Visit note: cordless robotic pool cleaner

The customer sells pool equipment to owners of private pools of up to 60 m². Those owners are tired of hoses and mains cables. They want a battery robot that drives over the pool floor, scrubs it, and pumps the water through a filter that it carries. Walls need not be cleaned. Volume is 20,000 a year at a middle price.

What they ask for:
- At most 470 mm long, 420 mm wide and 260 mm high, and 8 kg dry.
- The whole floor covered within the shortest cycle, one hour. The longest cycle runs 4.4 h on one charge.
- Four cycles, chosen on the robot without a phone. Its state must be visible from the poolside.
- 15 m³/h pumped. Anything over 150 micron is held back, with room for 2.5 L of debris, about 1 kg wet. The owner empties it from above, without tools.
- Depth to 3 m, with motors and electrics sealed to IP68. Chlorinated water, sun, and 40 °C air.
- Floor slopes of 1 in 3, and drain covers that stand 5 mm proud.
- No opening at the pump's outlet that passes a 6 mm rod, because children swim there.
- Lifted out by hand while still full of water: allow a 150 N pull where the hand holds it. The water must then run out without the dirt.
- Recharged overnight by the charger they already stock: 25.2 V, 2 A, two-pin M8 plug. Cells to IEC 62133.

The maker is an injection moulder with a hand assembly line. Motors, battery packs and seals are bought in. Assembly has screwdrivers and small presses, and nobody there can set gears or shim bearings, so parts must find their own place.

---

**What the water leaves to work with**

The robot is 7 kg in the hand, but the hull floods, and I estimate that only about 8.6 N of weight is left under water. Grip is therefore scarce. The hard loads come on land: the 150 N pull at the grip, and a careless setting-down on one wheel. For the second I take five times the weight, 7 × 9.81 × 5 = 343 N.

Energy is the other limit. A 4.4 h cycle at a mean of 32 W needs 141 Wh. The stocked charger gives 25.2 V, which means six lithium cells in series. Two strings of 18650 cells give 21.6 V × 6.8 Ah = 147 Wh.

**Wheels in front, dry box behind**

Tracks would grip along the whole flank, but they scrub sideways in every turn and put more wet bearings in the grit. I choose two large driven wheels that steer by their difference in speed, with two small free rollers under the tail.

The drive motors could sit on the wheel axis. A 72 mm motor behind each wheel would reach in to about y = 78, through the tub wall at y = 99 and into the filter's room, and each would need its own sealed case. Instead, one sealed box behind the basket holds everything electrical except the light, the selector and the charging socket with their leads. Along it stand the drive motors (x 164 to 206), the battery case (207 to 250) and the pump motor (251 to 293). The price is a wet gear train from x = 185 to the wheel.

**Getting torque to the wheel**

Pinion 22, idler 74, cluster gear 26 and 15, and the wheel's hub gear 45 give 26/22 × 45/15 = 3.55. The gear motor, rated at 85 rpm, runs at about 82 and turns the wheel at 23 rpm, or 12 m/min on a 165 mm tyre.

Each brush half needs about 0.2 N m and turns three times as fast as the wheel, so it costs 0.6 N m there. Pushing up the slope takes about 5.4 N, or 0.22 N m per wheel. The sum is 0.82 N m. The motor's 0.8 N m gives 0.8 × 3.55 = 2.8 N m before gear losses, and the drive is rated at 1.5 N m.

The hardest-worked teeth are the cluster's 15. At the 3 N m peak they carry 1.0 N m / 11.25 mm = 89 N, and over 7 mm of shared width that is about 29 MPa, under half of acetal's yield stress of some 65 MPa. The rated 1.5 N m gives about 15 MPa, below its fatigue strength of some 25 MPa. The idlers turn on clamped stainless races and the cluster gear on polyethylene bushes, so no gear turns on the frame itself. Moulded stubs and seats set the centres. Only the pinion's depends on the motor box: its screws, the motor's flange and the motor's pilot can shift by 0.2 + 0.1 + 0.05 = 0.35 mm. That takes up to 0.25 mm of the teeth's 0.3 mm backlash. Whether the last 0.05 mm covers the moulding tolerances of box and chassis isn't shown: they must be added up, or the box given locating pegs, since nobody can adjust a mesh.

The wheel's load acts 22 mm outside the side frame: 343 N × 22 mm = 7.5 N m. A 3 mm plate should not take that in bending. A 20 × 65 mm stainless axle reaches 19 mm into the wheel stub and 43 mm into a channel of the chassis.

**Scrubbing and swallowing**

The two brush halves sweep 2 × 127.5 = 255 mm. At 69 rpm the fin tips run at 19.5 m/min against the robot's 12, so they wipe dirt backwards to the inlet. The axis is 44 mm high and the fins reach 45 mm, so the floor bends each soft fin by 1 mm.

A raised throat leads the water into the basket, and a silicone flap shuts when the pump stops. A second flap of the same kind covers the drain openings in the floor. The basket has 120 micron mesh on all four sides and holds about 3.1 L: 203 cm² × 162 mm, less the inlet sleeve.

**A pump for much flow and little head**

15 m³/h against 5 kPa at 2,500 rpm is a specific speed of about 270, far into the range of axial impellers; a centrifugal wheel suits more head and less flow. The water takes 0.00417 m³/s × 5,000 Pa = 21 W. The shaft gives 0.13 N m × 262 rad/s = 34 W, and the motor draws 45 W.

The 11 W lost must leave a sealed box. The motor therefore hangs from a stainless flange that the pumped water washes.

A closed duct from basket to pump would filter every litre, but it would have to wrap four mesh walls and seal against a basket that lifts out. I let the pump draw through the hull. An estimated three tenths of the flow then enters by the seams and is not filtered.

The outlet stands at x = 272, behind the rollers at x = 229. A jet straight up (about 9.4 N) would take 9.4 × 43 / 229 = 1.8 N off tyres that carry only 5.6 N. Louvres lean the jet some 30° to the rear, so it pushes the robot forwards and leaves about 7 N on the tyres. Foam floats above and behind the motor box lighten the tail.

**Keeping 3 m of water out**

3 m is 30 kPa, which presses the box cover on with about 630 N. A 3 mm O-ring in a 2.3 mm groove is squeezed 23 %, and fourteen screws hold the cover level. Each drive shaft has one sprung lip seal and the faster pump shaft two. Three leads leave by potted glands and part at sealed couplers: selector, light and charging socket. Inside, loops in the leads let the cover lie beside the box while it is plugged in.

**What each piece is made of**

At 20,000 a year nearly every plastic piece earns an injection mould, with slides where holes cross the draw.
- The hull is ASA for the sun, with 3 mm skins and drafted walls.
- The box is PC-ABS, the gears acetal, the basket PP.
- The tyres are TPU and the brush sleeves a soft TPE.
- The pump flange is metal: turned 316.

Motors, battery pack, seals, pins and screws are bought.

**Putting it together, and opening it again**

The motor box is built and leak-tested as a unit through an M3 port, then set on four posts of the chassis. Gears, axles and brushes slide on from the sides, and the side frames close over them; the brush gears and their idlers go on outside. Shells, floats, tail, skirts and wheels follow; basket, lid and knob come last.

A wheel comes off after its snapped cover and one screw. The battery is harder to reach: knob, cap, lid, collar, tail cover and the float under it must come off, then the fourteen box screws. I accept that for one tested seal.

**Check against the brief**

- Size: met, about 421 × 382 × 235 mm, from the brush fins to the tail.
- Mass: met, 7.0 kg.
- 60 m² in an hour: to be tested. 12 m/min × 255 mm sweeps 184 m²/h, three times the floor if the path is good.
- 4.4 h: to be tested. 147 / 32 = 4.6 h when new leaves only 4 % for ageing and the charging diode, which is too little: the pack needs bigger cells, or the long cycle a lower mean power. At full speed (55 W) it is 2.7 h, so in the long cycle the controller slows the pump until the robot draws 32 W on average. It then pumps less than 15 m³/h.
- Four cycles: met, by a five-place knob (one is off).
- Visible state: missed from behind. The light strip faces forwards, so it is hidden from behind until the robot turns. Once stopped it does not turn, so a second light must be added that faces the rear. The strip's lens is milky, because a blue one would dim lamps of other colours.
- Debris: room met, 3.1 L, lifted out by a handle under the hinged lid.
- Holding back 150 micron: missed. The mesh is 120 micron, but the water that enters by the seams passes it by. Before release, soft seals at the hull's seams, the gears' openings and the basket's inlet must leave the running pump no way past the mesh wider than 0.15 mm. The air holes in the dome and in the basket's lid count too. The model does not have these seals yet, and its air holes are still wider than that.
- 15 m³/h: missed in the long cycle, where the pump gets 32 − 10 = 22 of its 45 W. Power goes with the cube of the speed, so it turns at about 0.79 of full speed and gives about 12 m³/h. Full flow for 4.4 h would take 55 × 4.4 = 242 Wh, so the pack must grow unless the customer, still to be asked, agrees to less in that cycle. At full speed: to be tested with those seals in place, the basket clean and full. Only about 10.5 m³/h of it passes the basket now; the rest must then cross the mesh too, which will cost the pump some head.
- IP68 at 3 m, 40 °C, sun and chlorine: to be tested.
- Slope of 1 in 3: to be tested. It needs an estimated 5.4 N. If wet tyres reach a friction of 0.5, they give 7 × 0.5 = 3.5 N and the jet adds 9.4 × sin 30° = 4.7 N, together 8.2 N on the level and a little less uphill. In the long cycle the slowed pump's jet is only 9.4 × 0.79² = 5.9 N. The tyres then carry about 6.5 N, and the sum falls to 6.5 × 0.5 + 5.9 × sin 30° = 6.2 N, which leaves little over the 5.4 N, so the controller must run the pump at full speed on slopes.
- Drain covers: to be tested. The lowest hard points, three screw heads, clear the floor by 7 mm, but the 44 mm rollers need about 8 N to mount a 5 mm edge, nearly all of those 8.2 N. This is the tightest margin. It stays as thin in the long cycle: the weaker jet also presses less on the rollers, which then need about 5.9 of the 6.2 N. Larger rollers must widen this margin before release.
- Outlet: met, gaps of 3.9 mm.
- 150 N lift: to be tested. Four screws hold the front shell, 38 N each if they share evenly.
- Draining without the dirt: to be tested. The inlet flap holds it back while the floor's flap opens.
- Charger: to be tested. 6.8 Ah / 2 A = 3.4 h plus the final taper fits a night, but a blocking diode in the charging line keeps the cells a little under full.
- IEC 62133: met, the pack is bought to it.
- Middle price: not costed.

design.py (build123d, millimetres) builds the pieces and their assembly, and ends with product, the parts list, where each made piece names the folder of its shop programs. Its other words: bodies: what moves as one, the first standing still; joins: how the copies of a body hold; joints: a tree, each at 0 in the pose drawn; after: joints that move first; holds_by: the pair that keeps a setting, or hand, or load; stops: copies that meet at the end of a range; couples: gears, screws, belts and cables; rolls: how it runs on the floor; cables: drawn only; order: each copy with the way it comes from, and how far; show: about six seconds of the product at work; comes_out: pulls right out; along: threaded on before the wire is fixed; bends: pressed aside as the other moves; limbs: a latch, tab or flap that bends as part of its piece; yearly: how many are made in a year; spec: the ratings, loads, sizes and flows of such a product; drives: what moves each axis; tools: tool points with their payload. Part 1 of 3:

FILE: design.py
"""Cordless robotic pool cleaner: two driven front wheels, a split brush, an axial pump and a filter basket under a hinged dome."""
import math
from bisect import bisect
from functools import cache
from itertools import accumulate

from build123d import *

# x runs to the rear from the wheel axis; the robot's left is -y. Handed pieces are drawn for the right side.

ADD, CUT, KEEP = Mode.ADD, Mode.SUBTRACT, Mode.INTERSECT
FAR = 400  # reach of cutters
SKIN, WALL, SEAM = 3, 2.5, 0.3
DRAFT, FIT_DRAFT = 0.7, 0.6  # on walls; on journals and their seats

# ---- Skin. Rows of plan outlines: height, front x, half width, rear x, fullness in front and behind, x of the widest line
HULL = [(8, -20, 104, 309, 4.2, 3.4, 185), (22, -20, 108, 323, 4.2, 3.4, 185), (44, -20, 109, 328, 4.2, 3.6, 185),
        (72, -20, 108, 332, 4.2, 3.6, 185), (98, -20, 107, 329, 4.2, 3.4, 185), (122, -20, 106, 321, 4.2, 3.1, 185),
        (138, -20, 105, 311, 4.2, 2.8, 185), (147, -18, 104.5, 302, 4.2, 2.6, 182), (151, -11, 104, 297, 4.2, 2.5, 180),
        (155, -2, 103.5, 291, 4.0, 2.5, 178), (161, 4, 102.5, 283, 3.8, 2.4, 175), (167, 5, 101.5, 273, 3.5, 2.4, 172),
        (171, -2, 100.5, 266, 3.2, 2.4, 170), (174, -10, 100, 260, 3.1, 2.4, 168), (180, -13, 98.5, 249, 3.0, 2.4, 166),
        (187, -8, 96.5, 241, 3.1, 2.4, 164), (196, 3, 93, 241, 3.1, 2.4, 162), (204, 14, 89, 247, 3.1, 2.5, 160),
        (211, 25, 84.5, 258, 3.1, 2.6, 160), (219, 39, 78, 254, 2.9, 2.6, 160), (225, 54, 71, 241, 2.6, 2.4, 158),
        (229, 70, 56, 211, 2.4, 2.2, 150), (232, 94, 32, 176, 2.1, 2.0, 138), (233.5, 120, 10, 144, 2.0, 2.0, 132)]
PONTOON = [(6, 0, 162, 290, 4, 2.7, 85), (14, 0, 161.7, 289.5, 4, 2.7, 85), (19, 0, 161.5, 289, 4, 2.7, 85),
           (22, 0, 157, 284, 4, 2.7, 85), (30, 0, 155.5, 283, 4, 2.7, 85), (45, 0, 155, 280, 4, 2.7, 85),
           (66, 0, 154, 267, 4, 2.7, 85), (91, 0, 152.5, 241, 4, 2.7, 85), (111, 0, 151, 208, 4, 2.7, 85),
           (129, 0, 149, 166, 4, 2.7, 85), (141, 0, 144, 136, 4, 2.7, 85), (147, 0, 128, 118, 4, 2.7, 85), (148, 0, 100, 106, 4, 2.7, 85)]
# Side profiles (x, z) of the front shell: the deck between the wheels, and the arches over them
DECK = [(-78, 50), (-77, 75), (-75, 96), (-69, 114), (-58, 129), (-43, 141), (-26, 147), (-5, 148), (20, 148), (45, 148), (70, 148), (95, 148)]
ARCH = [(-79.5, 50), (-78.5, 75), (-77, 100), (-74, 124), (-64, 147), (-47, 162), (-24, 169), (2, 172), (28, 168), (51, 158), (73, 145), (96, 134)]
ARCH_FROM, ARCH_TO, SHELL_END, DECK_Z = 107, 144, 85, 148
LID_FOOT = DECK_Z + 0.3
LID_SEAM = [(118, 140), (157, 200), (175, 221), (184, 229), (191, 240)]
COLLAR_TOP = [(157, 200), (267, 215)]
COLLAR_FOOT = [(157, 200), (185, 192), (212, 184), (230, 183), (246, 188), (262, 198)]
PANEL_EDGE = [(238, 0), (238, 62), (279, 121.5), (FAR, 128)]
FLANK_FOOT = [(92, 148), (92, 140), (124, 135), (154, 123), (187, 103), (213, 80), (232, 52), (238, 52)]
GRIP = [(-53, 65, 7), (-25, 75, 7)]  # right half of the grip recess
GRIP_FLOOR, GRIP_BLEND, NOSE_EDGE, NOSE_FOOT, NOSE_CORNER, NOSE_BLEND = 109, 2, 81, 64, 15, 1.5
ARCH_LIP = [(-62, 153), (-20, 157), (30, 160), (60, 157), (SHELL_END, 148)]
SKIRT_FOOT, SKIRT_ARCH = 11, 85.3
SKIRT_BAND = [(10, -4, 162.4, 290.4, 4, 2.7, 85), (17.5, -4, 162.2, 290.2, 4, 2.7, 85)]  # the upright band under the flare
STRIP_HALF, STRIP_Z, STRIP_H, STRIP_RISE = 68, 174.5, 7, 7.5
LENS_BACK = [(4, 33), (7, 48), (12, 58), (17.5, 66), (17.5, 120)]  # right half of the lens' open back

# ---- Wheels and brush
WHEEL_R, TYRE_IN, TYRE_W, TREAD_R, RIBS, RIB_W = 82.5, 150, 40, 79.8, 60, 2.6
AXLE = (0, WHEEL_R)
RIM_R, RIM_W, WEB_Z, HUB_END, COVER_R = 76, 35, 20, 29, 70.7
WHEEL_TURN = {-1: 1.6, 1: 177.6}
TRIM = [(27, 87), (69.5, 90), (56.5, 74)]  # one arm's corners: radius, angle
TRIM_SUNK = [(15.5, 75), (39, 78), (32, 62)]
TRIM_PEG, HOOK_ANGLE, HOOK_R = (52, 82), 77, 42
STUB_D, STUB_END, BUSH_D, DISC_PEG, FRAME_R = 25.6, TYRE_IN + HUB_END + 0.4, 31, 6.2, 78
HEAD_RECESS_D, HEAD_RECESS_DEPTH = 10, 0.8
AXLE_D, AXLE_L, AXLE_IN, HUB_R, BUSH_LUG_R = 20, 65, 102, BUSH_D / 2 + 3, BUSH_D / 2 + 1
BRUSH, BRUSH_R, SLEEVE_R, FINS, BRUSH_IN, BRUSH_OUT = (-45, 44), 45, 27.5, 15, 8.5, 136  # it rests on two fins; the floor bends each by 1 as it turns
FIN_ROOT, FIN_TIP = 1.6, 0.8
CORE_R, JOURNAL_D, BRUSH_BUSH_D, BRUSH_HEX = 25, 12, 16, 10
SUPPORT_HALF, SUPPORT_SCREW_Z, SUPPORT_SEAT = 5, 72, -9
ROLLER, ROLLER_Y, ROLLER_W, ROLLER_PIN, ROLLER_PIN_L = (229, 22), 86, 14, 5, 24

# ---- Gear train of each side
MODULE, BACKLASH, GEAR_W, INNER_GEARS, OUTER_GEARS = 1.5, 0.3, 8, 104, 151.5
GEAR_END = GEAR_W + SEAM
PINION_T, IDLER_T, CLUSTER_T, SMALL_T, HUB_T, BRUSH_IDLER_T = 22, 74, 26, 15, 45, 17
MOTOR, CLUSTER_ANGLE = (185, 56), -23
GEAR_STUB_D, RACE_D, RACE_L, RACE_IN = 8, 10, 12, 3.5  # an idler runs on a steel race, which starts RACE_IN before its teeth
RACE_END = RACE_L - RACE_IN
CLUSTER_BUSH_D, CLUSTER_BUSH_BORE, CLUSTER_BUSH_L, BUSH_NOTCH = 30, 26.4, 8, (3, 2)

# ---- Chassis
FLOOR_Z, FLOOR_TOP, FRONT_X, SIDE_Y, SIDE_END, FRAME_IN, FRAME_OUT = 12, 15, 1.5, 99, 132, 145, 148
TUB_END, TUB_TOP, GUIDE_TOP = 236, 120, 140
FRAME_POSTS, FRAME_SEAT = [(14, 26), (66, 25), (14, 122), (60, 124)], 111
SHELL_POST, SHELL_LUG = (17, 84, 128), (-2.5, 45, 142)
SKIRT_POSTS = [(146, 134, 102), (212, 119, 62)]
PANEL_LUG = (312, 30, 34)
INLET, INLET_HALF, THROAT_TOP = (54, 87), 65, 36
GUIDE_X, GUIDE_SCREWS, DRAIN_X, FLAP_PEGS, FLAP_OPENING = 99, (-80, 0, 80), 113, (-50, 0, 50), (7, 34)
FLAP_T, FLAP_HINGE_T, FLAP_HINGE_END = 2.5, 1.5, 9
LIP_FOOT, LIP_T, LIP_FINGERS, LIP_PITCH = 3, 0.9, 8, 24.5
CATCH_X, CATCH_Z, CATCH_T, CATCH_W, CATCH_SCREW_Y, TONGUE_X, TONGUE_FOOT = -8.9, 112, 1.6, 42, 11, -7, 137
TONGUE_LEAD, TONGUE_BAR, CATCH_RAMP = (1.7, 2.3), 3, 3.2  # the tongue's lead-in, its bar under the window, and the height of the catch's lead-in
SKIRT_LIP, PANEL_TAB = (86, 88.5), (12, 28)

# ---- Filter basket
BASKET = [(9, 75.5, 45), (144, 92.5, 12)]  # right half of its top
BASKET_Z, BASKET_TOP, BASKET_WALL, BASKET_DRAFT, SLEEVE_TOP, INLET_FLAP_X = 21.5, 186, 2, 0.55, 48, 55
WINDOW_ROWS = [(53, 89), (93, 129), (133, 168)]
LATCH_L, HANDLE_X, HANDLE_HALF, HANDLE_TOP = 10, (56, 128), 8, 212
SPIGOT_H, LID_BAYS, LID_RIB_T, LID_BEVEL = 8, 4, 1.5, 1.5

# ---- Motor box, pump and battery
BOX_X, BOX_HALF, BOX_R, BOX_Z, BOX_RIM, BOX_WALL = (157, 300), 74, (8, 45), 19, 99, 4
BOX_EARS, EAR_R = [(148.5, 26), (153, 78), (218, 82.5), (252, 82.5), (282, 75), (304.5, 49), (308.5, 16)], 4.2
EAR_WEBS = (0, -63, -90, -90, -120, -158, 180)  # the way from each ear to the wall
BOX_FEET = [(172, 48), (278, 32)]
FLANGE_T, SEAL_LINE, CORD = 4.4, 1.5, 3
HOOD_END, HOOD_TOP, HOOD_WALL, DECK_TOP = 230, 131, 3.5, BOX_RIM + BOX_WALL
FLOAT_TOP, LEAD_D, LEAD_HOLES, COUPLER_D, COUPLER_L = 178, 3.2, [(216, 0), (212, -29)], 10, 32
PORT_FACE, PORT_D, PORT_SCREW = 82, 46, 32.5
MOTOR_D, MOTOR_L, MOTOR_PCD, MOTOR_BOSS, SHAFT_D, SHAFT_FLAT, SEAL_D, SEAL_W = 42, 72, 32, 14, 8, 3, 16, 5
PUMP_X, PUMP_D, PUMP_L, IMPELLER_Z, IMPELLER_H, IMPELLER_R, BLADES, BLADE_SPAN, BLADE_PITCH = 272, 42, 60, 120.5, 13, 30, 4, 70, 50
PLATE_R, PLATE_SPIGOT, PLATE_SPIGOT_D, PLATE_SCREW_R, PLATE_BOSS_D, SEAL_FLOOR, SHAFT_HOLE = 31.5, 1.5, 42.8, 28.5, 20, 5, 9.2
PUMP_Z, EDGE_BREAK, PLATE_BLEND = DECK_TOP - PLATE_SPIGOT, 0.3, 0.8
DUCT_Z, DUCT_TOP, DUCT_R, DUCT_SCREW_R, DUCT_ANGLES = 117.5, 136, 31, 39.5, (60, 120, 240, 300)
GUARD_X, GUARD_SCREW, GUARD_FOOT = 250, (276, 39, 150), 138.5
LOUVRE_AT, LOUVRE_STEP, LOUVRES, LOUVRE_ANGLE, LOUVRE_W, LOUVRE_T = (255.8, 172.6), (4.7, -2.9), 10, 40, 4.2, 1.6
GLANDS, PROBE, GLAND_Z, TEST_PORT = [(256, 61), (256, -61), (277, -50)], (277, 50), 108, (222, -14, HOOD_TOP + 2.5)
FLANGE_EAR, BATTERY_LEAD = 3.4, (-8, 18)
BOARD_AT, BOARD_SIZE, BOARD_HOLES = (194.5, 0, 119), (60, 126), (25, 58)
PLUGS = {"battery": (8, 0), "charger": (24.5, -18), "light": (24.5, -36), "selector": (24.5, 36), "probe": (24.5, 49), "left": (-24.5, -34),
         "right": (-24.5, 34), "pump": (-24, 0)}
PACK, BATTERY_X, CASE_H, CASE_WALL = (37.5, 113.5, 68), 228.5, 72.5, 1.6
CASE_Z = BOX_Z + BOX_WALL
REAR_FLOAT_X, REAR_FLOAT_HALF, REAR_FLOAT_TOP = 288, 76, 86

# ---- Lid, tail and controls
HINGE, ARM_Y, ARM_T, ARM_R, ARM_SCREWS, ARM_FOOT, ARM_PAD, PIN_D, LID_OPEN = (212, 218), 42, 4, (32, 40), (-46, -62), -8, 3.6, 4, 110
ARM_HALF, ARM_RIB = 5.7, (2.6, 5)
ARM_NOTCH_X, ARM_NOTCH_W = 182.5, 7
LID_DRAW = 6  # the lid leaves its mould this far above level
TAIL_POSTS, TAIL_SEAT, COLLAR_SCREW, COLLAR_LUG, CAP_SCREW_Y = [(180, 60), (216, 55)], 143, (227, 24, 194), 3.3, 13.2
KNOB_X, KNOB_R, KNOB_TOP, FLUTES, WELL_Z, KNOB_STEP, KNOB_PLACES, SWITCH_PEG = 216, 19.5, 234.5, 18, 218, 30, 5, 7.5
SOCKET, PORT_PEG_Z = (284, -91, 72), 93
LIGHT_AT, LIGHT_SIZE = (0.5, 0, 180.5), (60, 8)

# ---- Thread-forming screws: pilot, clearance hole, boss
PILOT, CLEAR, BOSS = 2.8, 3.9, 7.4
SMALL_PILOT, SMALL_CLEAR, SMALL_BOSS = 2.3, 3.3, 6.2
X, Y, Z = Vector(1, 0, 0), Vector(0, 1, 0), Vector(0, 0, 1)
SIDES = (-1, 1)


def polar(r, angle):
    return r * math.cos(math.radians(angle)), r * math.sin(math.radians(angle))


def slope(angle):
    return math.tan(math.radians(angle))


def blend(rows, t):
    """The row at t (0 to len - 1) on the cubic B-spline that the rows control; it passes through the first and the last."""
    beyond = lambda a, b: tuple(2 * p - q for p, q in zip(a, b))
    rows = [beyond(rows[0], rows[1]), *rows, beyond(rows[-1], rows[-2])]
    k = max(min(int(t), len(rows) - 4), 0)
    u = t - k
    weights = ((1 - u) ** 3, 3 * u ** 3 - 6 * u * u + 4, -3 * u ** 3 + 3 * u * u + 3 * u + 1, u ** 3)
    return [sum(w * v for w, v in zip(weights, column)) / 6 for column in zip(*rows[k:k + 4])]


def plan_ring(z, front, half, rear, n_front, n_rear, mid, steps=26):
    """Evenly spaced points round a plan outline of two superellipses, from the rear."""
    fine = []
    for k in range(241):
        c, s = polar(1, k * 0.75)
        n, reach = (n_rear, rear - mid) if c > 0 else (n_front, mid - front)
        size = (abs(c) ** n + abs(s) ** n) ** (-1 / n)
        fine.append(Vector(mid + reach * c * size, half * s * size, z))
    run = [0, *accumulate((b - a).length for a, b in zip(fine, fine[1:]))]
    spots = [(bisect(run, s := run[-1] * k / steps) - 1, s) for k in range(1, steps)]
    side = [fine[i] + (fine[i + 1] - fine[i]) * ((s - run[i]) / (run[i + 1] - run[i])) for i, s in spots]
    return [fine[0], *side, fine[-1], *(Vector(p.X, -p.Y, p.Z) for p in reversed(side))]


@cache
def skin_points(rows):
    """Rings of (point, outward normal) on the skin through the rows."""
    rings = []
    for k in range(2 * len(rows) - 1):
        below, ring, above = (plan_ring(*blend(rows, k / 2 + step)) for step in (-0.05, 0, 0.05))
        rings.append([(p, (ring[(i + 1) % len(ring)] - ring[i - 1]).cross(above[i] - below[i]).normalized()) for i, p in enumerate(ring)])
    return rings


@cache
def skin(rows, depth):
    """The solid that lies depth under the skin through the rows."""
    rings = [[p - normal * depth for p, normal in ring] for ring in skin_points(rows)]
    for end, z in ((0, rows[0][0] - depth / 2), (-1, rows[-1][0] - depth)):
        rings[end] = [Vector(p.X, p.Y, z) for p in rings[end]]
    return Solid.make_loft([Wire([Edge.make_spline(ring, periodic=True, parameters=list(range(len(ring) + 1)))]) for ring in rings])


def hull(depth=0.0):
    return skin(tuple(HULL), depth)


def pontoon(depth=0.0):
    return skin(tuple(PONTOON), depth)


def shell_profile(y, depth):
    """Points of the front shell's side profile at y, depth under its face."""
    def point(t, across):
        u = min(max((abs(across) - ARCH_FROM) / (ARCH_TO - ARCH_FROM), 0), 1) ** 1.5
        rise = u * u * (3 - 2 * u)
        (x, z), (ax, az) = blend(DECK, t), blend(ARCH, t)
        return Vector(x + (ax - x) * rise, across, z + (az - z) * rise)
    normal = lambda t: (point(t + 0.05, y) - point(t - 0.05, y)).cross(point(t, y + 0.5) - point(t, y - 0.5)).normalized()
    return [point(k / 2, y) - normal(k / 2) * depth for k in range(2 * len(DECK) - 1)]


@cache
def under_shell(depth=0.0):
    """The solid that lies depth under the front shell's face."""
    wires = []
    for y in range(-168, 169, 6):
        points = shell_profile(y, depth)
        first, last = points[0], points[-1]
        corners = [last, Vector(last.X, last.Y, 40 - depth), Vector(first.X, first.Y, 40 - depth), first]
        wires.append(Wire([Edge.make_spline(points, parameters=list(range(len(points)))),
                           *(Edge.make_line(a, b) for a, b in zip(corners, corners[1:]))]))
    return Solid.make_loft(wires)


def outline(points):
    """A face through plane points. (u, v, r) is a rounded corner, and a list among them a smooth curve through its points."""
    spot = lambda p, end: Vector(*(p[end] if isinstance(p, list) else p)[:2])
    runs = []
    for before, p, after in zip(points[-1:] + points[:-1], points, points[1:] + points[:1]):
        if isinstance(p, list):
            runs.append((spot(p, 0), spot(p, -1), Edge.make_spline([Vector(*q) for q in p])))
        elif len(p) > 2 and p[2]:
            corner = spot(p, 0)
            a, b = (spot(before, -1) - corner).normalized(), (spot(after, 0) - corner).normalized()
            half = math.acos(a.dot(b)) / 2
            start, end = (corner + way * (p[2] / math.tan(half)) for way in (a, b))
            runs.append((start, end, Edge.make_three_point_arc(start, corner + (a + b).normalized() * (p[2] / math.sin(half) - p[2]), end)))
        else:
            runs.append((spot(p, 0), spot(p, 0), None))
    edges = []
    for (_, end, curve), (start, _, _) in zip(runs, runs[1:] + runs[:1]):
        edges += [curve] if curve else []
        edges += [Edge.make_line(end, start)] if (end - start).length > 1e-6 else []
    face = Face(Wire(edges))
    return face if face.normal_at().Z > 0 else -face


def rect(u0, u1, v0, v1, r=0):
    return outline([(u0, v0, r), (u1, v0, r), (u1, v1, r), (u0, v1, r)])


def grown(face, by):
    return Face(face.outer_wire().offset_2d(by)) if by else face


def tapered(face, z0, z1, angle=DRAFT):
    """The face drawn from z0 to z1, narrowing by the draft angle."""
    solid = Solid.extrude_taper(face if face.normal_at().Z > 0 else -face, (0, 0, abs(z1 - z0)), angle)
    return Pos(0, 0, z0) * (solid if (solid.center().Z > 0) == (z1 > z0) else solid.mirror(Plane.XY))


def tapered_y(face, y0, y1, angle=DRAFT):
    return Plane.XZ * tapered(face, -y0, -y1, angle)


def tapered_x(face, x0, x1, angle=DRAFT):
    return Plane.YZ * tapered(face, x0, x1, angle)


def cone(at, way, d, length, angle=DRAFT):
    """A boss or core of diameter d at its start, narrowing by the draft angle."""
    return Solid.make_cone(d / 2, d / 2 - length * slope(angle), length, Plane(at, z_dir=way))


def rod(at, way, d, length):
    return Solid.make_cylinder(d / 2, length, Plane(at, z_dir=way))


def journal(at, way, d, length):
    """A journal or its seat, with the least draft."""
    return cone(at, way, d, length, FIT_DRAFT)


def tube(at, way, d, bore, length):
    """A screw boss from its seat towards the wall that it stands on."""
    return cone(at, way, d, length, -DRAFT) - rod(at, way, bore, length)


def turned(points):
    """A profile (r, z) turned about z."""
    return Solid.revolve(Plane.XZ * outline(points), 360, Axis.Z)


def around(solid, count, start=0):
    return [Rot(0, 0, start + k * 360 / count) * solid for k in range(count)]


def pairs(*solids):
    """Each solid and its mirror image on the other side."""
    return [s for solid in solids for s in (solid, solid.mirror(Plane.XZ))]


def side_at(place, y):
    return Vector(place[0], y, place[1])


def across(points, y0=-FAR, y1=FAR):
    """A side outline (x, z) drawn out from y0 to y1."""
    return Solid.extrude(Plane.XZ.offset(-y0) * outline(points), (0, y1 - y0, 0))


def along(points, x0=-FAR, x1=FAR):
    """A front outline (y, z) drawn out from x0 to x1."""
    return Solid.extrude(Plane.YZ.offset(x0) * outline(points), (x1 - x0, 0, 0))


def upright(points, z0=-FAR, z1=FAR):
    """A plan outline (x, y) drawn out from z0 to z1."""
    return Solid.extrude(Plane.XY.offset(z0) * outline(points), (0, 0, z1 - z0))


def block(x0, x1, y0, y1, z0, z1):
    return Solid.make_box(x1 - x0, abs(y1 - y0), z1 - z0, Plane((x0, min(y0, y1), z0)))


def shifted(points, du, dv):
    return [(u + du, v + dv) for u, v in points]


def both_sides(points):
    """A plan outline from its right half."""
    flip = lambda p: [flip(q) for q in reversed(p)] if isinstance(p, list) else (p[0], -p[1], *p[2:])
    return [*points, *flip(points)]


def lid_zone():
    seam = shifted(LID_SEAM, -2 * SEAM, 0)
    return across([(-60, LID_FOOT), (seam[0][0] + 5.46, LID_FOOT), *seam[1:], (-60, seam[-1][1])])


def cap_zone():
    return across([*shifted(COLLAR_TOP, 0, SEAM), (COLLAR_TOP[-1][0], LID_SEAM[-1][1]), *LID_SEAM[:1:-1]])


def collar_zone():
    return across([shifted(COLLAR_FOOT, 0, SEAM), COLLAR_TOP[1], (COLLAR_TOP[0][0] + 4, COLLAR_TOP[0][1] + 0.5)]) & block(COLLAR_TOP[0][0] + 4, FAR,
            -FAR, FAR, 0, FAR)


def tail_zone():
    return across([(LID_SEAM[0][0] + 5.2, DECK_Z), COLLAR_FOOT, (FAR, COLLAR_FOOT[-1][1]), *PANEL_EDGE[:0:-1], *FLANK_FOOT[::-1]])


def panel_zone():
    foot = [(FAR + SEAM, FLOOR_Z - 6.5), (264, FLOOR_Z + 0.6), (264, FLOOR_TOP + SEAM)]
    return across([(PANEL_EDGE[0][0] + SEAM, FLOOR_TOP + 1.7), *shifted(PANEL_EDGE[1:], SEAM, -SEAM), *foot])


def under_deck(depth):
    """All that lies depth under the tail cover's deck."""
    foot = shifted(COLLAR_FOOT, 0, -depth)
    return across([(0, 0), (0, foot[0][1]), foot, (FAR, foot[-1][1]), (FAR, 0)])


def skirt_zone():
    foot = math.sqrt(SKIRT_ARCH ** 2 - (WHEEL_R - SKIRT_FOOT) ** 2)
    arch = shifted([polar(SKIRT_ARCH, a) for a in (-50, -38, -26, -13, 0)], *AXLE)
    return across([(foot, SKIRT_FOOT), arch, (SKIRT_ARCH, 160), (300, 160), (300, SKIRT_FOOT)], 80, 200)


def brush_opening(grow=0.0):
    half, corner = FRAME_IN - 1 + grow, (NOSE_EDGE + grow, NOSE_CORNER + grow)
    return along([(-half, 0), (-half, *corner), (half, *corner), (half, 0)])


def rim_between(edges, *solids):
    """The edges that lie in the faces of all these solids."""
    return [edge for edge in edges if all(solid.shell().distance_to(edge @ t) < 0.01 for solid in solids for t in (0.2, 0.8))]


# ---- Gear train: centres (x, z), and the angle at which a tooth of each gear stands
def centres(a, b):
    return MODULE * (a + b) / 2


def meeting(p, to_p, q, to_q):
    """The point at these distances from p and q, on the left of the way from p to q."""
    span = math.dist(p, q)
    turn = math.degrees(math.atan2(q[1] - p[1], q[0] - p[0]) + math.acos((to_p ** 2 + span ** 2 - to_q ** 2) / (2 * to_p * span)))
    return tuple(a + b for a, b in zip(p, polar(to_p, turn)))


def in_mesh(p, teeth, angle, q, other):
    way = math.degrees(math.atan2(q[1] - p[1], q[0] - p[0]))
    return way + 180 + 180 / other - (angle - way) * teeth / other


CLUSTER = tuple(a + b for a, b in zip(AXLE, polar(centres(HUB_T, SMALL_T), CLUSTER_ANGLE)))
IDLER = meeting(CLUSTER, centres(CLUSTER_T, IDLER_T), MOTOR, centres(IDLER_T, PINION_T))
BRUSH_IDLER = meeting(AXLE, centres(HUB_T, BRUSH_IDLER_T), BRUSH, centres(BRUSH_IDLER_T, SMALL_T))
CLUSTER_TURN = {s: in_mesh(AXLE, HUB_T, WHEEL_TURN[s], CLUSTER, SMALL_T) for s in SIDES}
IDLER_TURN = {s: in_mesh(CLUSTER, CLUSTER_T, CLUSTER_TURN[s], IDLER, IDLER_T) for s in SIDES}
PINION_TURN = {s: in_mesh(IDLER, IDLER_T, IDLER_TURN[s], MOTOR, PINION_T) for s in SIDES}
BRUSH_IDLER_TURN = {s: in_mesh(AXLE, HUB_T, WHEEL_TURN[s], BRUSH_IDLER, BRUSH_IDLER_T) for s in SIDES}
BRUSH_TURN = {s: in_mesh(BRUSH_IDLER, BRUSH_IDLER_T, BRUSH_IDLER_TURN[s], BRUSH, SMALL_T) for s in SIDES}
LID_FRAME = Pos(HINGE[0], 0, HINGE[1]) * Rot(0, LID_DRAW, 0)  # -x is the way the lid leaves its mould
LID_WAY, LID_UP = LID_FRAME.x_axis.direction, LID_FRAME.z_axis.direction
LIGHT_FRAME = Pos(LIGHT_AT) * Rot(0, LID_DRAW, 0)


def gear_face(teeth):
    """Involute teeth of 20 degrees, the first on +x."""
    pitch = MODULE * teeth / 2
    base, tip, root = pitch * math.cos(math.radians(20)), pitch + MODULE, pitch - 1.25 * MODULE
    involute = lambda r: math.tan(a := math.acos(min(base / r, 1))) - a
    half = lambda r: math.degrees((math.pi * MODULE - BACKLASH) / (4 * pitch) + involute(pitch) - involute(r))
    start, edges = max(base, root), []
    for k in range(teeth):
        at = lambda r, side, tooth=k: Vector(*polar(r, tooth * 360 / teeth + side * half(r)))
        edges += [Edge.make_three_point_arc(at(start, side), at((start + tip) / 2, side), at(tip, side)) for side in SIDES]
        edges += [Edge.make_line(at(root, side), at(start, side)) for side in SIDES if start > root]
        edges += [Edge.make_line(at(tip, -1), at(tip, 1)), Edge.make_line(at(root, 1), at(root, -1, k + 1))]
    return Face(Wire(edges))


def toothed(teeth, z=0.0):
    return Solid.extrude(Pos(0, 0, z) * gear_face(teeth), (0, 0, GEAR_W))


def d_bore(d, flat, z0, z1, angle=0):
    """A shaft with a flat, or its hole, narrowing upwards by the angle."""
    body = cone((0, 0, z0), Z, d, z1 - z0, angle) if angle else rod((0, 0, z0), Z, d, z1 - z0)
    return body - across([(flat, z0), (d, z0), (d, z1), (flat - (z1 - z0) * slope(angle), z1)])


# ---- Chassis and frames
def floor_edge(half, rear, n, mid, xs):
    return [(x, half * (1 - ((x - mid) / (rear - mid)) ** n) ** (1 / n)) for x in xs]


def hollow_post(x, y, top, wall=0.0):
    """A post that takes its screw from below; with wall, its outside."""
    return cone((x, y, top - 3 + 3 * bool(wall)), -Z, 8.4 + 2 * wall, top - FLOOR_Z - (1 if wall else 2), -0.6)


def roller_well(wall=0.0):
    """The room for a roller; with wall, its hood."""
    r, half = ROLLER[1] + 2 + wall, ROLLER_W / 2 + 1 + wall
    foot = FLOOR_Z + (1 if wall else -1)
    side = across([(ROLLER[0] - r - 0.3, foot), (ROLLER[0] - r, ROLLER[1] + r, r - 1), (ROLLER[0] + r, ROLLER[1] + r, r - 1),
                   (ROLLER[0] + r + 0.3, foot)], 0, FAR)
    return side & along([(ROLLER_Y - half - 0.2, 0), (ROLLER_Y - half + 0.5, 60), (ROLLER_Y + half - 0.5, 60), (ROLLER_Y + half + 0.2, 0)])


def throat(wall=0.0):
    return tapered(rect(INLET[0] - wall, INLET[1] + wall, -INLET_HALF - wall, INLET_HALF + wall, 3 + wall),
                   FLOOR_Z + (1 if wall else -1), THROAT_TOP + (not wall))


def floor_plan():
    """The floor's right half: behind the side frame, inside the skirt, and inside the rear panel."""
    skirt = floor_edge(158.45, 286.4, 2.7, SHELL_END, (86, 115, 145, 175, 205, 230, 245, 255, 262.5))
    tail = floor_edge(101.9, 309.2, 3.45, 185, (263.5, 275, 288, 298, 304, 307, 308.5, 309.1))
    return [(FRONT_X, FRAME_IN - SEAM), (skirt[0][0], FRAME_IN - SEAM), skirt, tail]


def basket_guides():
    """Ribs that the basket slides down between."""
    ribs = [tapered(rect(FRONT_X + 2, 16, 19, 21.6), FLOOR_TOP - 1, GUIDE_TOP - 40, 0.5), tapered(rect(136, 148, 49, 51.2), FLOOR_TOP - 1, 60, 0.5),
            *[tapered(rect(x - 1.6, x + 1.6, 72, SIDE_Y - 0.5), FLOOR_TOP - 1, GUIDE_TOP - 20, 0.5) for x in (76, 122)]]
    return pairs(*[rib - basket_room(-SEAM, BASKET_Z) for rib in ribs])


def chassis_posts():
    return [SHELL_POST, *SKIRT_POSTS, *[(x, y, BOX_Z) for x, y in BOX_FEET]]


def roller_pin_hole():
    return rod(side_at(ROLLER, ROLLER_Y - 12), Y, ROLLER_PIN - 0.04, SIDE_Y - ROLLER_Y + 13)


def axle_channel():
    """The seat of a wheel's axle, open to the front, with a rib for its inner end."""
    (x, z), r = AXLE, AXLE_D / 2 + 0.1
    seat = across([(x - 6, z - r - 0.07), (x + r, z - r + 0.1, r - 0.05), (x + r, z + r - 0.1, r - 0.05), (x - 6, z + r + 0.07)],
                  SIDE_Y, FRAME_IN - SEAM)
    return seat - tapered_x(rect(SIDE_Y - 1, AXLE_IN - SEAM, z - 1, z + 1), x + r, FRONT_X)


def front_holes():
    return [rod((SUPPORT_SEAT, 0, SUPPORT_SCREW_Z), X, PILOT, 11.8), rod((FRONT_X - 1, 0, BRUSH[1]), X, CLEAR, 5),
            *pairs(rod((CATCH_X, CATCH_SCREW_Y, CATCH_Z), X, SMALL_PILOT, 10.5), axle_channel())]


def race_stub(place, seat):
    """Centres an idler's race, which the screw clamps on its seat."""
    return journal(side_at(place, seat), Y, GEAR_STUB_D - 0.06, RACE_L - 0.2)


def bush_lug(r0, r1, y0, y1):
    """Keys a bush of the cluster gear by a notch."""
    (x, z), half = CLUSTER, BUSH_NOTCH[0] / 2 - 0.1
    return block(x + r0, x + r1, y0, y1, z - half, z + half)


def make_chassis():
    top, (lug_x, lug_y, lug_z), (ear_x, ear_y, ear_z) = DECK_Z - SKIN, SHELL_LUG, PANEL_LUG
    with BuildPart() as chassis:
        with BuildSketch(Plane.XY.offset(FLOOR_Z)):
            add(outline(both_sides(floor_plan())))
        extrude(amount=FLOOR_TOP - FLOOR_Z)
        add(pairs(along([(SIDE_Y, FLOOR_TOP), (170, FLOOR_TOP - 0.75), (170, 20), (SIDE_Y, 20)])), mode=CUT)  # draft for the side slides
        # front wall, side walls, wings behind the brush, and the low walls beside the motor box with a slot for each shaft
        add(across([(FRONT_X, FLOOR_Z), (FRONT_X + 4, FLOOR_Z), (FRONT_X + 2.7, top), (FRONT_X, top)], -SIDE_Y, SIDE_Y))
        add(pairs(along([(SIDE_Y, FLOOR_Z), (SIDE_Y - 4, FLOOR_Z), (SIDE_Y - 2.7, top), (SIDE_Y, top)], FRONT_X, SIDE_END),
                  upright([(FRONT_X, SIDE_Y), (FRONT_X + 3.5, SIDE_Y), (FRONT_X + 3, FRAME_IN - SEAM), (FRONT_X, FRAME_IN - SEAM)], FLOOR_Z, top),
                  along([(SIDE_Y + 0.4, FLOOR_Z), (SIDE_Y - 4, FLOOR_Z), (SIDE_Y - 3, TUB_TOP), (SIDE_Y - 0.6, TUB_TOP)], SIDE_END, TUB_END)))
        crest = across([(FRONT_X, top - 1), (FRONT_X + 3, top - 1), (FRONT_X + 2.6, 175), (FRONT_X + 0.4, 175)], 117, FRAME_IN - SEAM)
        add(pairs(*(crest & under_shell(SKIN + SEAM)).solids()))  # shuts the wheel arches against the pump's suction
        add(pairs(across([(MOTOR[0] - 6, TUB_TOP + 1), (MOTOR[0] - 5, MOTOR[1] - 5, 4.5), (MOTOR[0] + 5, MOTOR[1] - 5, 4.5),
                          (MOTOR[0] + 6, TUB_TOP + 1)], BOX_HALF, FRAME_IN)), mode=CUT)
        # gear stubs, and seats of the side frames
        race_seat, bush_seat = INNER_GEARS - RACE_IN, INNER_GEARS - SEAM
        add(pairs(cone(side_at(IDLER, SIDE_Y), Y, RACE_D + 3, race_seat - SIDE_Y), race_stub(IDLER, race_seat),
                  cone(side_at(CLUSTER, SIDE_Y), Y, CLUSTER_BUSH_D + 1.6, bush_seat - SIDE_Y),
                  journal(side_at(CLUSTER, bush_seat), Y, CLUSTER_BUSH_BORE + 0.09, CLUSTER_BUSH_L),
                  bush_lug(CLUSTER_BUSH_BORE / 2 - 1, CLUSTER_BUSH_D / 2 - 0.3, bush_seat, bush_seat + BUSH_NOTCH[1] - 0.2),
                  *[cone(side_at(p, FRAME_SEAT), -Y, BOSS, FRAME_SEAT - SIDE_Y, -DRAFT) for p in FRAME_POSTS]))
        add(pairs(cone(side_at(CLUSTER, SIDE_Y), Y, CLUSTER_BUSH_BORE - 4, 20, -DRAFT),
                  *[rod(side_at(p, SIDE_Y - 0.5), Y, PILOT, 20) for p in (IDLER, *FRAME_POSTS)]), mode=CUT)
        # each wing bulges round the channel of an axle, and two lips reach past its middle
        r, wing = AXLE_D / 2 + 3.3, FRAME_IN - SEAM - SIDE_Y
        add(pairs(cone(side_at(AXLE, SIDE_Y), Y, 2 * r, wing) & block(FRONT_X, FAR, 0, FAR, 0, FAR),
                  tapered_x(rect(SIDE_Y, SIDE_Y + wing, WHEEL_R - r + 0.3, WHEEL_R + r - 0.3), FRONT_X, AXLE[0] - 4)))
        # front face: seats of the centre support, the catch and the front shell
        add([cone((SUPPORT_SEAT, 0, SUPPORT_SCREW_Z), X, BOSS, FRONT_X - SUPPORT_SEAT, -DRAFT),
             *pairs(cone((CATCH_X, CATCH_SCREW_Y, CATCH_Z), X, SMALL_BOSS, FRONT_X - CATCH_X, -DRAFT))])
        add(pairs(block(FRONT_X - 2, FRONT_X, SUPPORT_HALF + 0.2, SUPPORT_HALF + 2.2, 28, 60),
                  upright([(FRONT_X, lug_y - 3.7), (lug_x - 3.6, lug_y - 3.6, 3.4), (lug_x - 3.6, lug_y + 3.6, 3.4), (FRONT_X, lug_y + 3.7)],
                          lug_z - 13, lug_z)))
        add([*front_holes(), *pairs(rod(SHELL_LUG, -Z, PILOT, 11.5), block(-8, 8, lug_y - 7, lug_y + 7, lug_z, top + 1))], mode=CUT)
        # floor: inlet throat, roller hoods, posts, rests of the basket, and lugs for the rear panel
        add([throat(WALL), *pairs(roller_well(WALL), *[hollow_post(*p, 2) for p in chassis_posts()]),
             *[cone((GUIDE_X, y, BASKET_Z), -Z, SMALL_BOSS, 8, -DRAFT) for y in GUIDE_SCREWS]])
        add([*basket_guides(), *pairs(tapered(rect(22, 46, 39, 41), FLOOR_TOP - 1, BASKET_Z))])
        add(pairs(across([(ear_x - 11.4, FLOOR_Z), (ear_x - 11, ear_z + 7), (ear_x - 8, ear_z + 7), (ear_x - 8, FLOOR_Z)], ear_y - 7, ear_y + 7),
                  cone(PANEL_LUG, -X, BOSS, 8, -DRAFT)))
        add([throat(), *pairs(roller_well(), rod(PANEL_LUG, -X, PILOT, 12), roller_pin_hole()),
             *[rod((GUIDE_X, y, FLOOR_Z), Z, SMALL_PILOT, 8) for y in GUIDE_SCREWS]], mode=CUT)
        add(pairs(*[hollow_post(*p) for p in chassis_posts()], *[rod(Vector(p) + Z, -Z, CLEAR, 5) for p in chassis_posts()]), mode=CUT)
        with BuildSketch(Plane.XY.offset(FLOOR_Z)):  # drain openings, and holes for the pegs of their flap
            with Locations((DRAIN_X + sum(FLAP_OPENING) / 2, 0)), GridLocations(0, 31, 1, 3):
                RectangleRounded(FLAP_OPENING[1] - FLAP_OPENING[0], 27, 3)
            with Locations(*[(DRAIN_X, y) for y in FLAP_PEGS]):
                Circle(2)
        extrude(amount=FLOOR_TOP - FLOOR_Z, mode=CUT)
    return chassis.part


def frame_post(place, wall=0.0):
    """A side frame's post, which takes its screw from outside; with wall, its outside."""
    if wall:
        return cone(side_at(place, FRAME_SEAT - 2), Y, 8 + 2 * wall, FRAME_IN - FRAME_SEAT + 3, -DRAFT)
    return cone(side_at(place, FRAME_SEAT + 3), Y, 8, FRAME_OUT - FRAME_SEAT, -DRAFT)


def stub_room(wall=0.0):
    """The hollow of the wheel's stub, which the steel axle fills; with wall, the stub."""
    start, end = (FRAME_OUT, STUB_END) if wall else (FRAME_IN, STUB_END - WALL)
    return cone(side_at(AXLE, start), Y, STUB_D - 2 * (WALL - wall), end - start, FIT_DRAFT)


@cache
def make_right_side_frame():
    arch = [(p.X, p.Z) for p in shell_profile(FRAME_OUT, SKIN + SEAM)[1:]]
    with BuildPart() as frame:
        with BuildSketch(Plane.XZ.offset(-FRAME_OUT)):
            add(outline([arch, (arch[-1][0], FLOOR_Z), (0, FLOOR_Z), (0, arch[0][1])]))
            with Locations(AXLE):
                Circle(FRAME_R)
            add(outline([arch, (arch[-1][0], 200), (-100, 200), (-100, arch[0][1])]) & rect(-120, 120, NOSE_FOOT - SEAM, 220), mode=CUT)
            add(rect(-100, SHELL_END - SEAM, FLOOR_Z, 200), mode=KEEP)
        extrude(amount=FRAME_OUT - FRAME_IN)
        # wheel stub with the lugs that key its bush, posts, bearing seats and the brush idler's stub
        add([stub_room(WALL), *[frame_post(p, 2) for p in FRAME_POSTS],
             block(-1.9, 1.9, FRAME_OUT, FRAME_OUT + 2.8, WHEEL_R - BUSH_LUG_R, WHEEL_R + BUSH_LUG_R)])
        add([cone(side_at(BRUSH, FRAME_IN), -Y, BRUSH_BUSH_D + 5, 4.5), race_stub(BRUSH_IDLER, FRAME_OUT),
             cone(side_at(CLUSTER, FRAME_IN), -Y, CLUSTER_BUSH_D + 5, CLUSTER_BUSH_L - SKIN)])
        lip = tapered_y(rect(*SKIRT_LIP, FLOOR_TOP + SEAM, 96), FRAME_OUT, 160) & pontoon(SKIN + 0.4)  # shuts the gap to the skirt
        add([block(SHELL_END - 1, SKIRT_LIP[1], FRAME_IN, FRAME_OUT, FLOOR_TOP + SEAM, 96), lip])
        add([stub_room(), *[frame_post(p) for p in FRAME_POSTS],
             block(BRUSH[0], BRUSH[0] + BRUSH_BUSH_D / 2 + 0.85, FRAME_IN - 5, FRAME_OUT, BRUSH[1] - 1.15, BRUSH[1] + 1.15)], mode=CUT)
        add(cone(side_at(AXLE, STUB_END - 1), -Y, BOSS + 0.3, 11))
        add([rod(side_at(AXLE, STUB_END), -Y, PILOT, 13), *[rod((s * DISC_PEG, STUB_END, WHEEL_R), -Y, 3.2, 3) for s in SIDES],
             rod(side_at(BRUSH_IDLER, FRAME_IN), Y, PILOT, 20),
             journal(side_at(BRUSH, FRAME_IN - 4.5), Y, BRUSH_BUSH_D - 0.06, 8),
             journal(side_at(CLUSTER, FRAME_OUT - CLUSTER_BUSH_L), Y, CLUSTER_BUSH_D - 0.06, CLUSTER_BUSH_L)], mode=CUT)
        add(bush_lug(CLUSTER_BUSH_BORE / 2 + 0.3, CLUSTER_BUSH_D / 2 + 1, FRAME_OUT - BUSH_NOTCH[1] + 0.2, FRAME_OUT))
        add([rod(side_at(p, FRAME_SEAT), Y, CLEAR, 4) for p in FRAME_POSTS] + [cone(side_at(p, FRAME_SEAT), -Y, BOSS + 0.2, 3, -5)
                for p in FRAME_POSTS], mode=CUT)
    return frame.part


def make_left_side_frame():
    with BuildPart() as frame:
        add(make_right_side_frame())
        mirror(about=Plane.XZ, mode=Mode.REPLACE)
    return frame.part


def support_outline():
    (x, z), top = BRUSH, SUPPORT_SCREW_Z - 3.5
    return [(SUPPORT_SEAT, top), (SUPPORT_SEAT, top - 4), (FRONT_X, top - 6), (FRONT_X, 26), (x - 26, z - 31, 26),
            (x - 26, z + 12, 12), (x - 22, top)]


def make_centre_support():
    x, z = BRUSH
    beam = rect(x - 22, SUPPORT_SEAT, SUPPORT_SCREW_Z - 5.8, SUPPORT_SCREW_Z + 5.8, 1)
    with BuildPart() as support:
        add([tapered_y(face, 0, s * SUPPORT_HALF) for s in SIDES for face in (outline(support_outline()), beam)])
        add([tapered_y(grown(outline(support_outline()), -WALL), s * (SUPPORT_HALF + 0.1), s * 1.4) for s in SIDES], mode=CUT)
        add([solid for s in SIDES for solid in (cone((x, 0, z), Y * s, 15, SUPPORT_HALF), journal((x, s * SUPPORT_HALF, z), Y * s, JOURNAL_D, 9))])  # journals
        add([tapered_y(rect(FRONT_X - 13, FRONT_X - 1, z - 3.7, z + 3.7), 0, s * 3.7) for s in SIDES])  # boss of the lower screw
        add([*[cone((x, 0, z), Y * s, 7.6, 15, -DRAFT) for s in SIDES], *support_bore(), support_pilot()], mode=CUT)
    return support.part


def support_pilot():
    return rod((FRONT_X, 0, BRUSH[1]), -X, PILOT, 11)


def support_bore():
    return [cone((SUPPORT_SEAT - 3, 0, SUPPORT_SCREW_Z), -X, 7, 70, -0.5), rod((SUPPORT_SEAT, 0, SUPPORT_SCREW_Z), -X, CLEAR, 4)]


# ---- Shells
def grip_recess(wall=0.0):
    return tapered(grown(outline(both_sides(GRIP)), wall), DECK_Z + 4, GRIP_FLOOR - wall, 2)


def shell_pocket(wall=0.0):
    x, y, z = SHELL_LUG
    return cone((x, y, z + WALL * (1 - wall / 2)), Z, 8 + 2 * wall, 4.5 + WALL * wall / 2, -2)


def make_front_shell():
    with BuildPart() as shell:
        add(under_shell())
        add(brush_opening(), mode=CUT)
        fillet(rim_between(shell.edges().filter_by_position(Axis.X, -FAR, GRIP[0][0]), brush_opening(), under_shell()), NOSE_BLEND)
        add(upright(both_sides([(-90, FRAME_OUT), (ARCH_LIP[0][0], FRAME_OUT), ARCH_LIP]), NOSE_FOOT), mode=KEEP)
        add(under_shell(SKIN), mode=CUT)
        inside = [grip_recess(WALL), *pairs(shell_pocket(2), tube(SHELL_POST, Z, BOSS, PILOT, 22))]
        add(Compound(inside) & under_shell(SKIN / 2))
        add([grip_recess(), *pairs(shell_pocket(), rod(SHELL_LUG, Z, CLEAR, 4), rod((-38, 55, GRIP_FLOOR + 1), -Z, 6, 5)),  # the recess drains by two holes
             upright(both_sides([(5.5, 87, 45), (120, 92)]), DECK_Z - 8),
             block(TONGUE_X - 5.5, TONGUE_X + 3, -11, 11, DECK_Z - 6, DECK_Z + 1)], mode=CUT)
        fillet(rim_between(shell.edges(), grip_recess(), under_shell()), GRIP_BLEND)
    return shell.part


@cache
def make_right_skirt():
    with BuildPart() as skirt:
        add(pontoon())
        add(skirt_zone(), mode=KEEP)
        add(skin(tuple(SKIRT_BAND), 0) & skirt_zone())
        add(pontoon(SKIN), mode=CUT)
        add(hull(-SEAM), mode=CUT)
        add(Compound([tube(p, Z, BOSS, PILOT, 40) for p in SKIRT_POSTS]) & pontoon(SKIN / 2))
    return skirt.part


def make_left_skirt():
    with BuildPart() as skirt:
        add(make_right_skirt())
        mirror(about=Plane.XZ, mode=Mode.REPLACE)
    return skirt.part


def strip_zone(gap=0.0):
    """The light strip's outline, drawn back along the lid's draw and widening for its draft."""
    def section(depth, grow):
        ys = [(STRIP_HALF + grow) * k / 3 for k in range(-3, 4)]
        low = [(y, STRIP_Z + 1 - grow + STRIP_RISE * (y / STRIP_HALF) ** 2) for y in ys]
        face = Plane.YZ.offset(-20) * outline([low, shifted(low, 0, STRIP_H + 2 * grow)[::-1]])
        return (Pos(LID_WAY * depth) * face).outer_wire()
    return Solid.make_loft([section(0, gap - 0.2), section(70, gap + 0.8)], ruled=True)


def lid_tongue():
    return across([(TONGUE_X, TONGUE_FOOT + TONGUE_LEAD[1]), (TONGUE_X + TONGUE_LEAD[0], TONGUE_FOOT), (TONGUE_X + WALL, TONGUE_FOOT),
                   (TONGUE_X + WALL, 158), (-16, 158), (-16, LID_FOOT), (TONGUE_X, LID_FOOT)], -10, 10)


def lid_vent():
    """Lets the air out of the dome as the robot sinks."""
    return across([(179.5, 226), (192, 226), (192, 240), (188.4, 240)], -8, 8)


def make_lid():
    with BuildPart() as lid:
        add(hull())
        add(lid_zone(), mode=KEEP)
        add(hull(SKIN), mode=CUT)
        bosses = [LID_FRAME * tube((x, s * ARM_Y, ARM_FOOT), Z, SMALL_BOSS, SMALL_PILOT, 25) for x in ARM_SCREWS for s in SIDES]
        # two ribs hold the basket on its seat and grip the light's lead
        ribs = pairs(LID_FRAME * tapered_x(rect(1.1, 3.5, -16.25, 10), -175, -101, 0.5))
        add(Compound([*bosses, lid_tongue(), *ribs]) & hull(SKIN / 2))
        window = [(TONGUE_X - 1, TONGUE_FOOT + TONGUE_BAR), (TONGUE_X + 4, TONGUE_FOOT + TONGUE_BAR - 0.6), (TONGUE_X + 4, TONGUE_FOOT + 6.8),
                  (TONGUE_X - 1, TONGUE_FOOT + 7.3)]
        add([strip_zone(0.2), lid_vent(), across(window, -6.5, 6.5),
             across([(TONGUE_X, LID_FOOT), (-20, LID_FOOT + 1.5), (-20, LID_FOOT - 1), (TONGUE_X, LID_FOOT - 1)], -10, 10)], mode=CUT)
    return lid.part


def light_tray(wall=0.0):
    w, h = (size / 2 + 0.4 + wall for size in LIGHT_SIZE)
    return LIGHT_FRAME * tapered_x(rect(-w, w, -h, h), 5, -16)


def lead_notch():
    return LIGHT_FRAME * tapered_x(rect(-LEAD_D / 2 - 0.1, LEAD_D / 2 + 0.1, 3, 7), 5, 0.2)


def behind_lens():
    return LIGHT_FRAME * upright(both_sides([*LENS_BACK, (FAR, LENS_BACK[-1][1])]))


def make_light_lens():
    ledges = [LIGHT_FRAME * tapered_x(rect(s * LIGHT_SIZE[0] / 2 - 1.5, s * LIGHT_SIZE[0] / 2 + 1.5, -5, 5), -16, -1.6, 0.5) for s in SIDES]
    wings = strip_zone(-1.4) - block(-FAR, FAR, -LENS_BACK[0][1], LENS_BACK[0][1], 0, FAR)
    with BuildPart() as lens:
        add(strip_zone() & hull())
        add(light_tray(1.5) & hull(SKIN + 0.2))
        add([behind_lens(), lead_notch(), wings & hull(2), light_tray().cut(*ledges) & hull(SKIN + 1.7)], mode=CUT)
    return lens.part


def tail_post(x, y, wall=0.0):
    return cone((x, y, TAIL_SEAT + 3 - 3 * bool(wall)), Z, 7.6 + 2 * wall, 60, -DRAFT)


def cap_boss_core(y):
    return cone((KNOB_X, y, WELL_Z - WALL - 10.5), -Z, 2.8, 26, -DRAFT)

def outlet(inset=0.0):
    """The pump's outlet through the tail cover, flat in front where the collar stands."""
    front = GUARD_X + inset
    bore = cone((PUMP_X, 0, DUCT_TOP + 0.5), Z, 2 * (DUCT_R + 0.3 - inset), 60, -1.2)
    return bore & across([(front + 2.8, DUCT_TOP), (front + 0.4, 174), (front, 200), (FAR, 200), (FAR, DUCT_TOP)])


def guard_ear(wall=0.0):
    """The pocket for an ear of the guard; with wall, its outside, or the ear itself if that is negative."""
    x, y, z = GUARD_SCREW
    return tapered(rect(x - 6.2 - wall, x + 6.2 + wall, 22, y + 6.2 + wall, 4 + wall), 200, z - 1.25 * max(wall, 0))


def guard_seat():
    return [outlet(), *pairs(guard_ear(), journal(GUARD_SCREW, -Z, SMALL_PILOT + 0.1, 8.5))]


def louvres():
    """Their sections (x, z). Gaps of 4 mm keep out a child's finger; they lean back, so that the jet presses the wheels down and forwards."""
    half, land, lean = LOUVRE_W / 2, 0.6, 0.1
    rise, deep = half / slope(LOUVRE_ANGLE), LOUVRE_T / 2 / math.sin(math.radians(LOUVRE_ANGLE))
    tip = rise + deep - land / slope(LOUVRE_ANGLE)
    section = [(lean - half, deep - rise + lean), (-half, -tip), (land - half, -tip), (half, rise - deep), (half - lean, tip), (half - land, tip)]
    return [shifted(section, *(a + k * b for a, b in zip(LOUVRE_AT, LOUVRE_STEP))) for k in range(LOUVRES)]


def under_louvres():
    steps = [corner for louvre in louvres() for corner in (louvre[1], louvre[3])]
    return across([(0, 0), (0, steps[0][1]), *steps, (FAR, steps[-1][1]), (FAR, 0)])


def guard_gaps():
    """The guard's bore beside its middle rib, over the louvres and under them; each part widens away from them."""
    along_louvres = Plane((LOUVRE_AT[0], 0, LOUVRE_AT[1]), x_dir=(LOUVRE_STEP[0], 0, LOUVRE_STEP[1]), z_dir=(-LOUVRE_STEP[1], 0, LOUVRE_STEP[0]))
    over_rib, under_rib = (along_louvres * tapered(rect(-30, 80, -1, 1), -s * 8, s * 22, 1) for s in (1, -1))
    front = GUARD_X + 4.5
    bore = cone((PUMP_X, 0, DUCT_TOP), Z, 2 * DUCT_R - 3.2, 45, 1) & across([(front - 1, DUCT_TOP), (front, 200), (FAR, 200), (FAR, DUCT_TOP)])
    return outlet(2.1) - over_rib - under_louvres(), (bore - under_rib) & under_louvres()


def guard_wells():
    return pairs(cone(Vector(GUARD_SCREW) + Z * WALL, Z, 6.2, 30, -1.5))


def make_guard():
    with BuildPart() as guard:
        add([outlet(SEAM), *pairs(guard_ear(-SEAM))])
        add(hull(), mode=KEEP)
        add(hull(SKIN), mode=CUT)
        add(Compound(pairs(cone(GUARD_SCREW, Z, 9.4, 20, -1.2))) & hull(SKIN / 2))
        add([*guard_wells(), *pairs(rod(GUARD_SCREW, Z, SMALL_CLEAR, 3))], mode=CUT)
        add((outlet(SEAM) & hull(SKIN / 2) & block(0, FAR, -FAR, FAR, GUARD_FOOT, FAR)) - Pos(0, 0, -6) * hull(SKIN))  # depth for the louvres
        for gaps in guard_gaps():
            add(gaps, mode=CUT)
        add(Compound([across(section, -DUCT_R, DUCT_R) for section in louvres()]) & outlet(1.2) & hull())
    return guard.part


@cache
def make_tail_cover():
    x, z = HINGE
    saddle = outline([(x - 9, 170), (x - 5, z + 3.2), (x + 5, z + 3.2), (x + 8, 170)])
    with BuildPart() as tail:
        add(hull())
        add(tail_zone(), mode=KEEP)
        add(hull(SKIN) & under_deck(SKIN), mode=CUT)
        # outlet, posts
        ring = cone((PUMP_X, 0, DUCT_TOP + 0.5), Z, 2 * DUCT_R + 4, 55, -1.2) - cone((PUMP_X, 0, DUCT_TOP), Z, 2 * DUCT_R + 0.4, 56, 0.5)
        ring = ring.fuse(*pairs(*(guard_ear(2) - cone((PUMP_X, 0, DUCT_TOP), Z, 2 * DUCT_R + 2, 70, 0.5)).solids(),
                                cone(GUARD_SCREW, -Z, SMALL_BOSS, 9.5)))
        add(Compound([ring, *pairs(tapered(rect(166, KNOB_X - 4, CAP_SCREW_Y - 1.4, CAP_SCREW_Y + 1.4), 200, FLOAT_TOP),
                                   *[tail_post(*p, 1.8) for p in TAIL_POSTS])]) & hull(SKIN / 2) & under_deck(SKIN / 2))
        cheeks = [along([(ARM_Y + s * (ARM_T / 2 + 0.7), 170), (ARM_Y + s * (ARM_T / 2 + 3.6), 170), (ARM_Y + s * (ARM_T / 2 + 3.1), z + 4),
                         (ARM_Y + s * (ARM_T / 2 + 1.2), z + 4)]) & Solid.extrude(Plane.XZ * saddle, (0, 60, 0)) for s in SIDES]
        web = tapered(rect(KNOB_X - 24, KNOB_X + 12, CAP_SCREW_Y - 1.8, CAP_SCREW_Y + 1.8), WELL_Z - WALL - 40, WELL_Z - WALL)
        towers = [cone(COLLAR_SCREW, -Z, SMALL_BOSS, 20, -DRAFT), cone((KNOB_X, CAP_SCREW_Y, WELL_Z - WALL), -Z, SMALL_BOSS, 40, -DRAFT) + web]
        add(Compound(pairs(*cheeks, *towers)) - under_deck(SKIN / 2))
        add(guard_seat(), mode=CUT)
        add([*[rod((*p, 170), Z, COUPLER_D + 2, 20) for p in LEAD_HOLES],
             *pairs(*[tail_post(*p) for p in TAIL_POSTS], *[rod((*p, TAIL_SEAT), Z, CLEAR, 4) for p in TAIL_POSTS], cap_boss_core(CAP_SCREW_Y),
                    journal((KNOB_X, CAP_SCREW_Y, WELL_Z - WALL), -Z, SMALL_PILOT + 0.1, 9), journal(COLLAR_SCREW, -Z, SMALL_PILOT + 0.1, 9),
                    block(x - ARM_R[1] + 4, x + 19, ARM_Y - ARM_T / 2 - 0.5, ARM_Y + ARM_T / 2 + 0.5, 170, 200),
                    across([(x - 2.3, z + 5), (x - 2.1, z - 2.1, 2), (x + 2.1, z - 2.1, 2), (x + 2.3, z + 5)], ARM_Y - 8, ARM_Y + 8))], mode=CUT)
    return tail.part


def collar_holes():
    x, y, z = COLLAR_SCREW
    return [rod((x, s * y, z - 0.5), Z, SMALL_CLEAR, 40) for s in SIDES]


def make_collar():
    x, y, z = COLLAR_SCREW
    with BuildPart() as collar:
        add(hull())
        add(collar_zone(), mode=KEEP)
        add(hull(SKIN), mode=CUT)
        add(Compound(pairs(tapered_x(rect(y - 6, y + 9, z - 0.2, z + COLLAR_LUG + 0.2), x + 22, x - 4, FIT_DRAFT))) & hull(SKIN / 2))  # lugs
        add([rod((x, s * y, z - 1), Z, SMALL_CLEAR, COLLAR_LUG + 2) for s in SIDES], mode=CUT)
    return collar.part


def knob_well(wall=0.0):
    return cone((KNOB_X, 0, WELL_Z - wall), Z, 2 * (KNOB_R + 0.6 + wall), 22, -1)


def arm_notches():
    """Room for the hinge arms to swing past the cap's front edge, under the lid's overlap."""
    face = rect(HINGE[0] - ARM_R[1], ARM_NOTCH_X, ARM_Y - ARM_NOTCH_W / 2, ARM_Y + ARM_NOTCH_W / 2, 1)
    return pairs(tapered(face, HINGE[1] + 6, LID_SEAM[-1][1], FIT_DRAFT))


def make_rear_cap():
    x, z = HINGE
    with BuildPart() as cap:
        add(hull())
        add(cap_zone(), mode=KEEP)
        add(hull(SKIN), mode=CUT)
        # ribs that close the hinge saddles and stop the arms
        ribs = [tapered(rect(x - 4, x + 4, ARM_Y + s * 4.2 - 1, ARM_Y + s * 4.2 + 1), 240, z + 3.4)
                for s in SIDES] + [tapered(rect(x - 25, x - 22.5, ARM_Y - 6, ARM_Y + 6), 240, z + (ARM_R[1] - ARM_R[0]) / 2)]
        add(Compound([knob_well(WALL), *pairs(*ribs)]) & hull(SKIN / 2))
        ticks = [Pos(KNOB_X, 0) * Rot(0, 0, 180 + (k - KNOB_PLACES // 2) * KNOB_STEP) * tapered(rect(KNOB_R, KNOB_R + 2, -0.7, 0.7), 240, WELL_Z + 6)
                 for k in range(KNOB_PLACES)]
        add([knob_well(), *ticks, *arm_notches(), rod((KNOB_X, 0, WELL_Z + 1), -Z, 10.2, 5), rod((KNOB_X + SWITCH_PEG, 0, WELL_Z + 1), -Z, 2.2, 5),
             *pairs(rod((KNOB_X, CAP_SCREW_Y, WELL_Z + 1), -Z, SMALL_CLEAR, 5))], mode=CUT)
    return cap.part


def knurl(d, z0, z1):
    return upright([polar(d / 2 - 0.3 * (k % 2), 10 * k) for k in range(36)], z0, z1)


def make_knob():
    height = KNOB_TOP - WELL_Z - 0.6
    with BuildPart() as knob:
        add(cone((0, 0, 0), Z, 2 * KNOB_R, height))
        fillet(knob.edges().group_by(Axis.Z)[-1], 0.8)
        add(around(cone((KNOB_R + 1.4, 0, 4), Z, 4.2, height, -1), FLUTES, 180 / FLUTES), mode=CUT)
        add(cone((0, 0, 0), Z, 2 * KNOB_R - 4.2, height - 2), mode=CUT)
        add(cone((0, 0, height - 10), Z, 10, 9, -DRAFT))
        add(knurl(5.92, height - 10, height - 2), mode=CUT)  # for a 6 mm split shaft of 18 teeth
        add(block(-KNOB_R + 3, -8, -0.7, 0.7, height - 0.5, height), mode=CUT)  # pointer
    return knob.part


def port_scoop(wall=0.0):
    x, y, z = SOCKET
    return tapered_x(rect(y - 25, y + wall + 0.3, z - 10 - wall, z + 10 + wall), x + 30, x - 8 - wall, 0.6)


def panel_holes():
    x, y, z = SOCKET
    return [rod((x, y + WALL + 0.6, z), -Y, 8.2, 80), rod((x, y - 3, PORT_PEG_Z), -Y, 3.2, 80)]
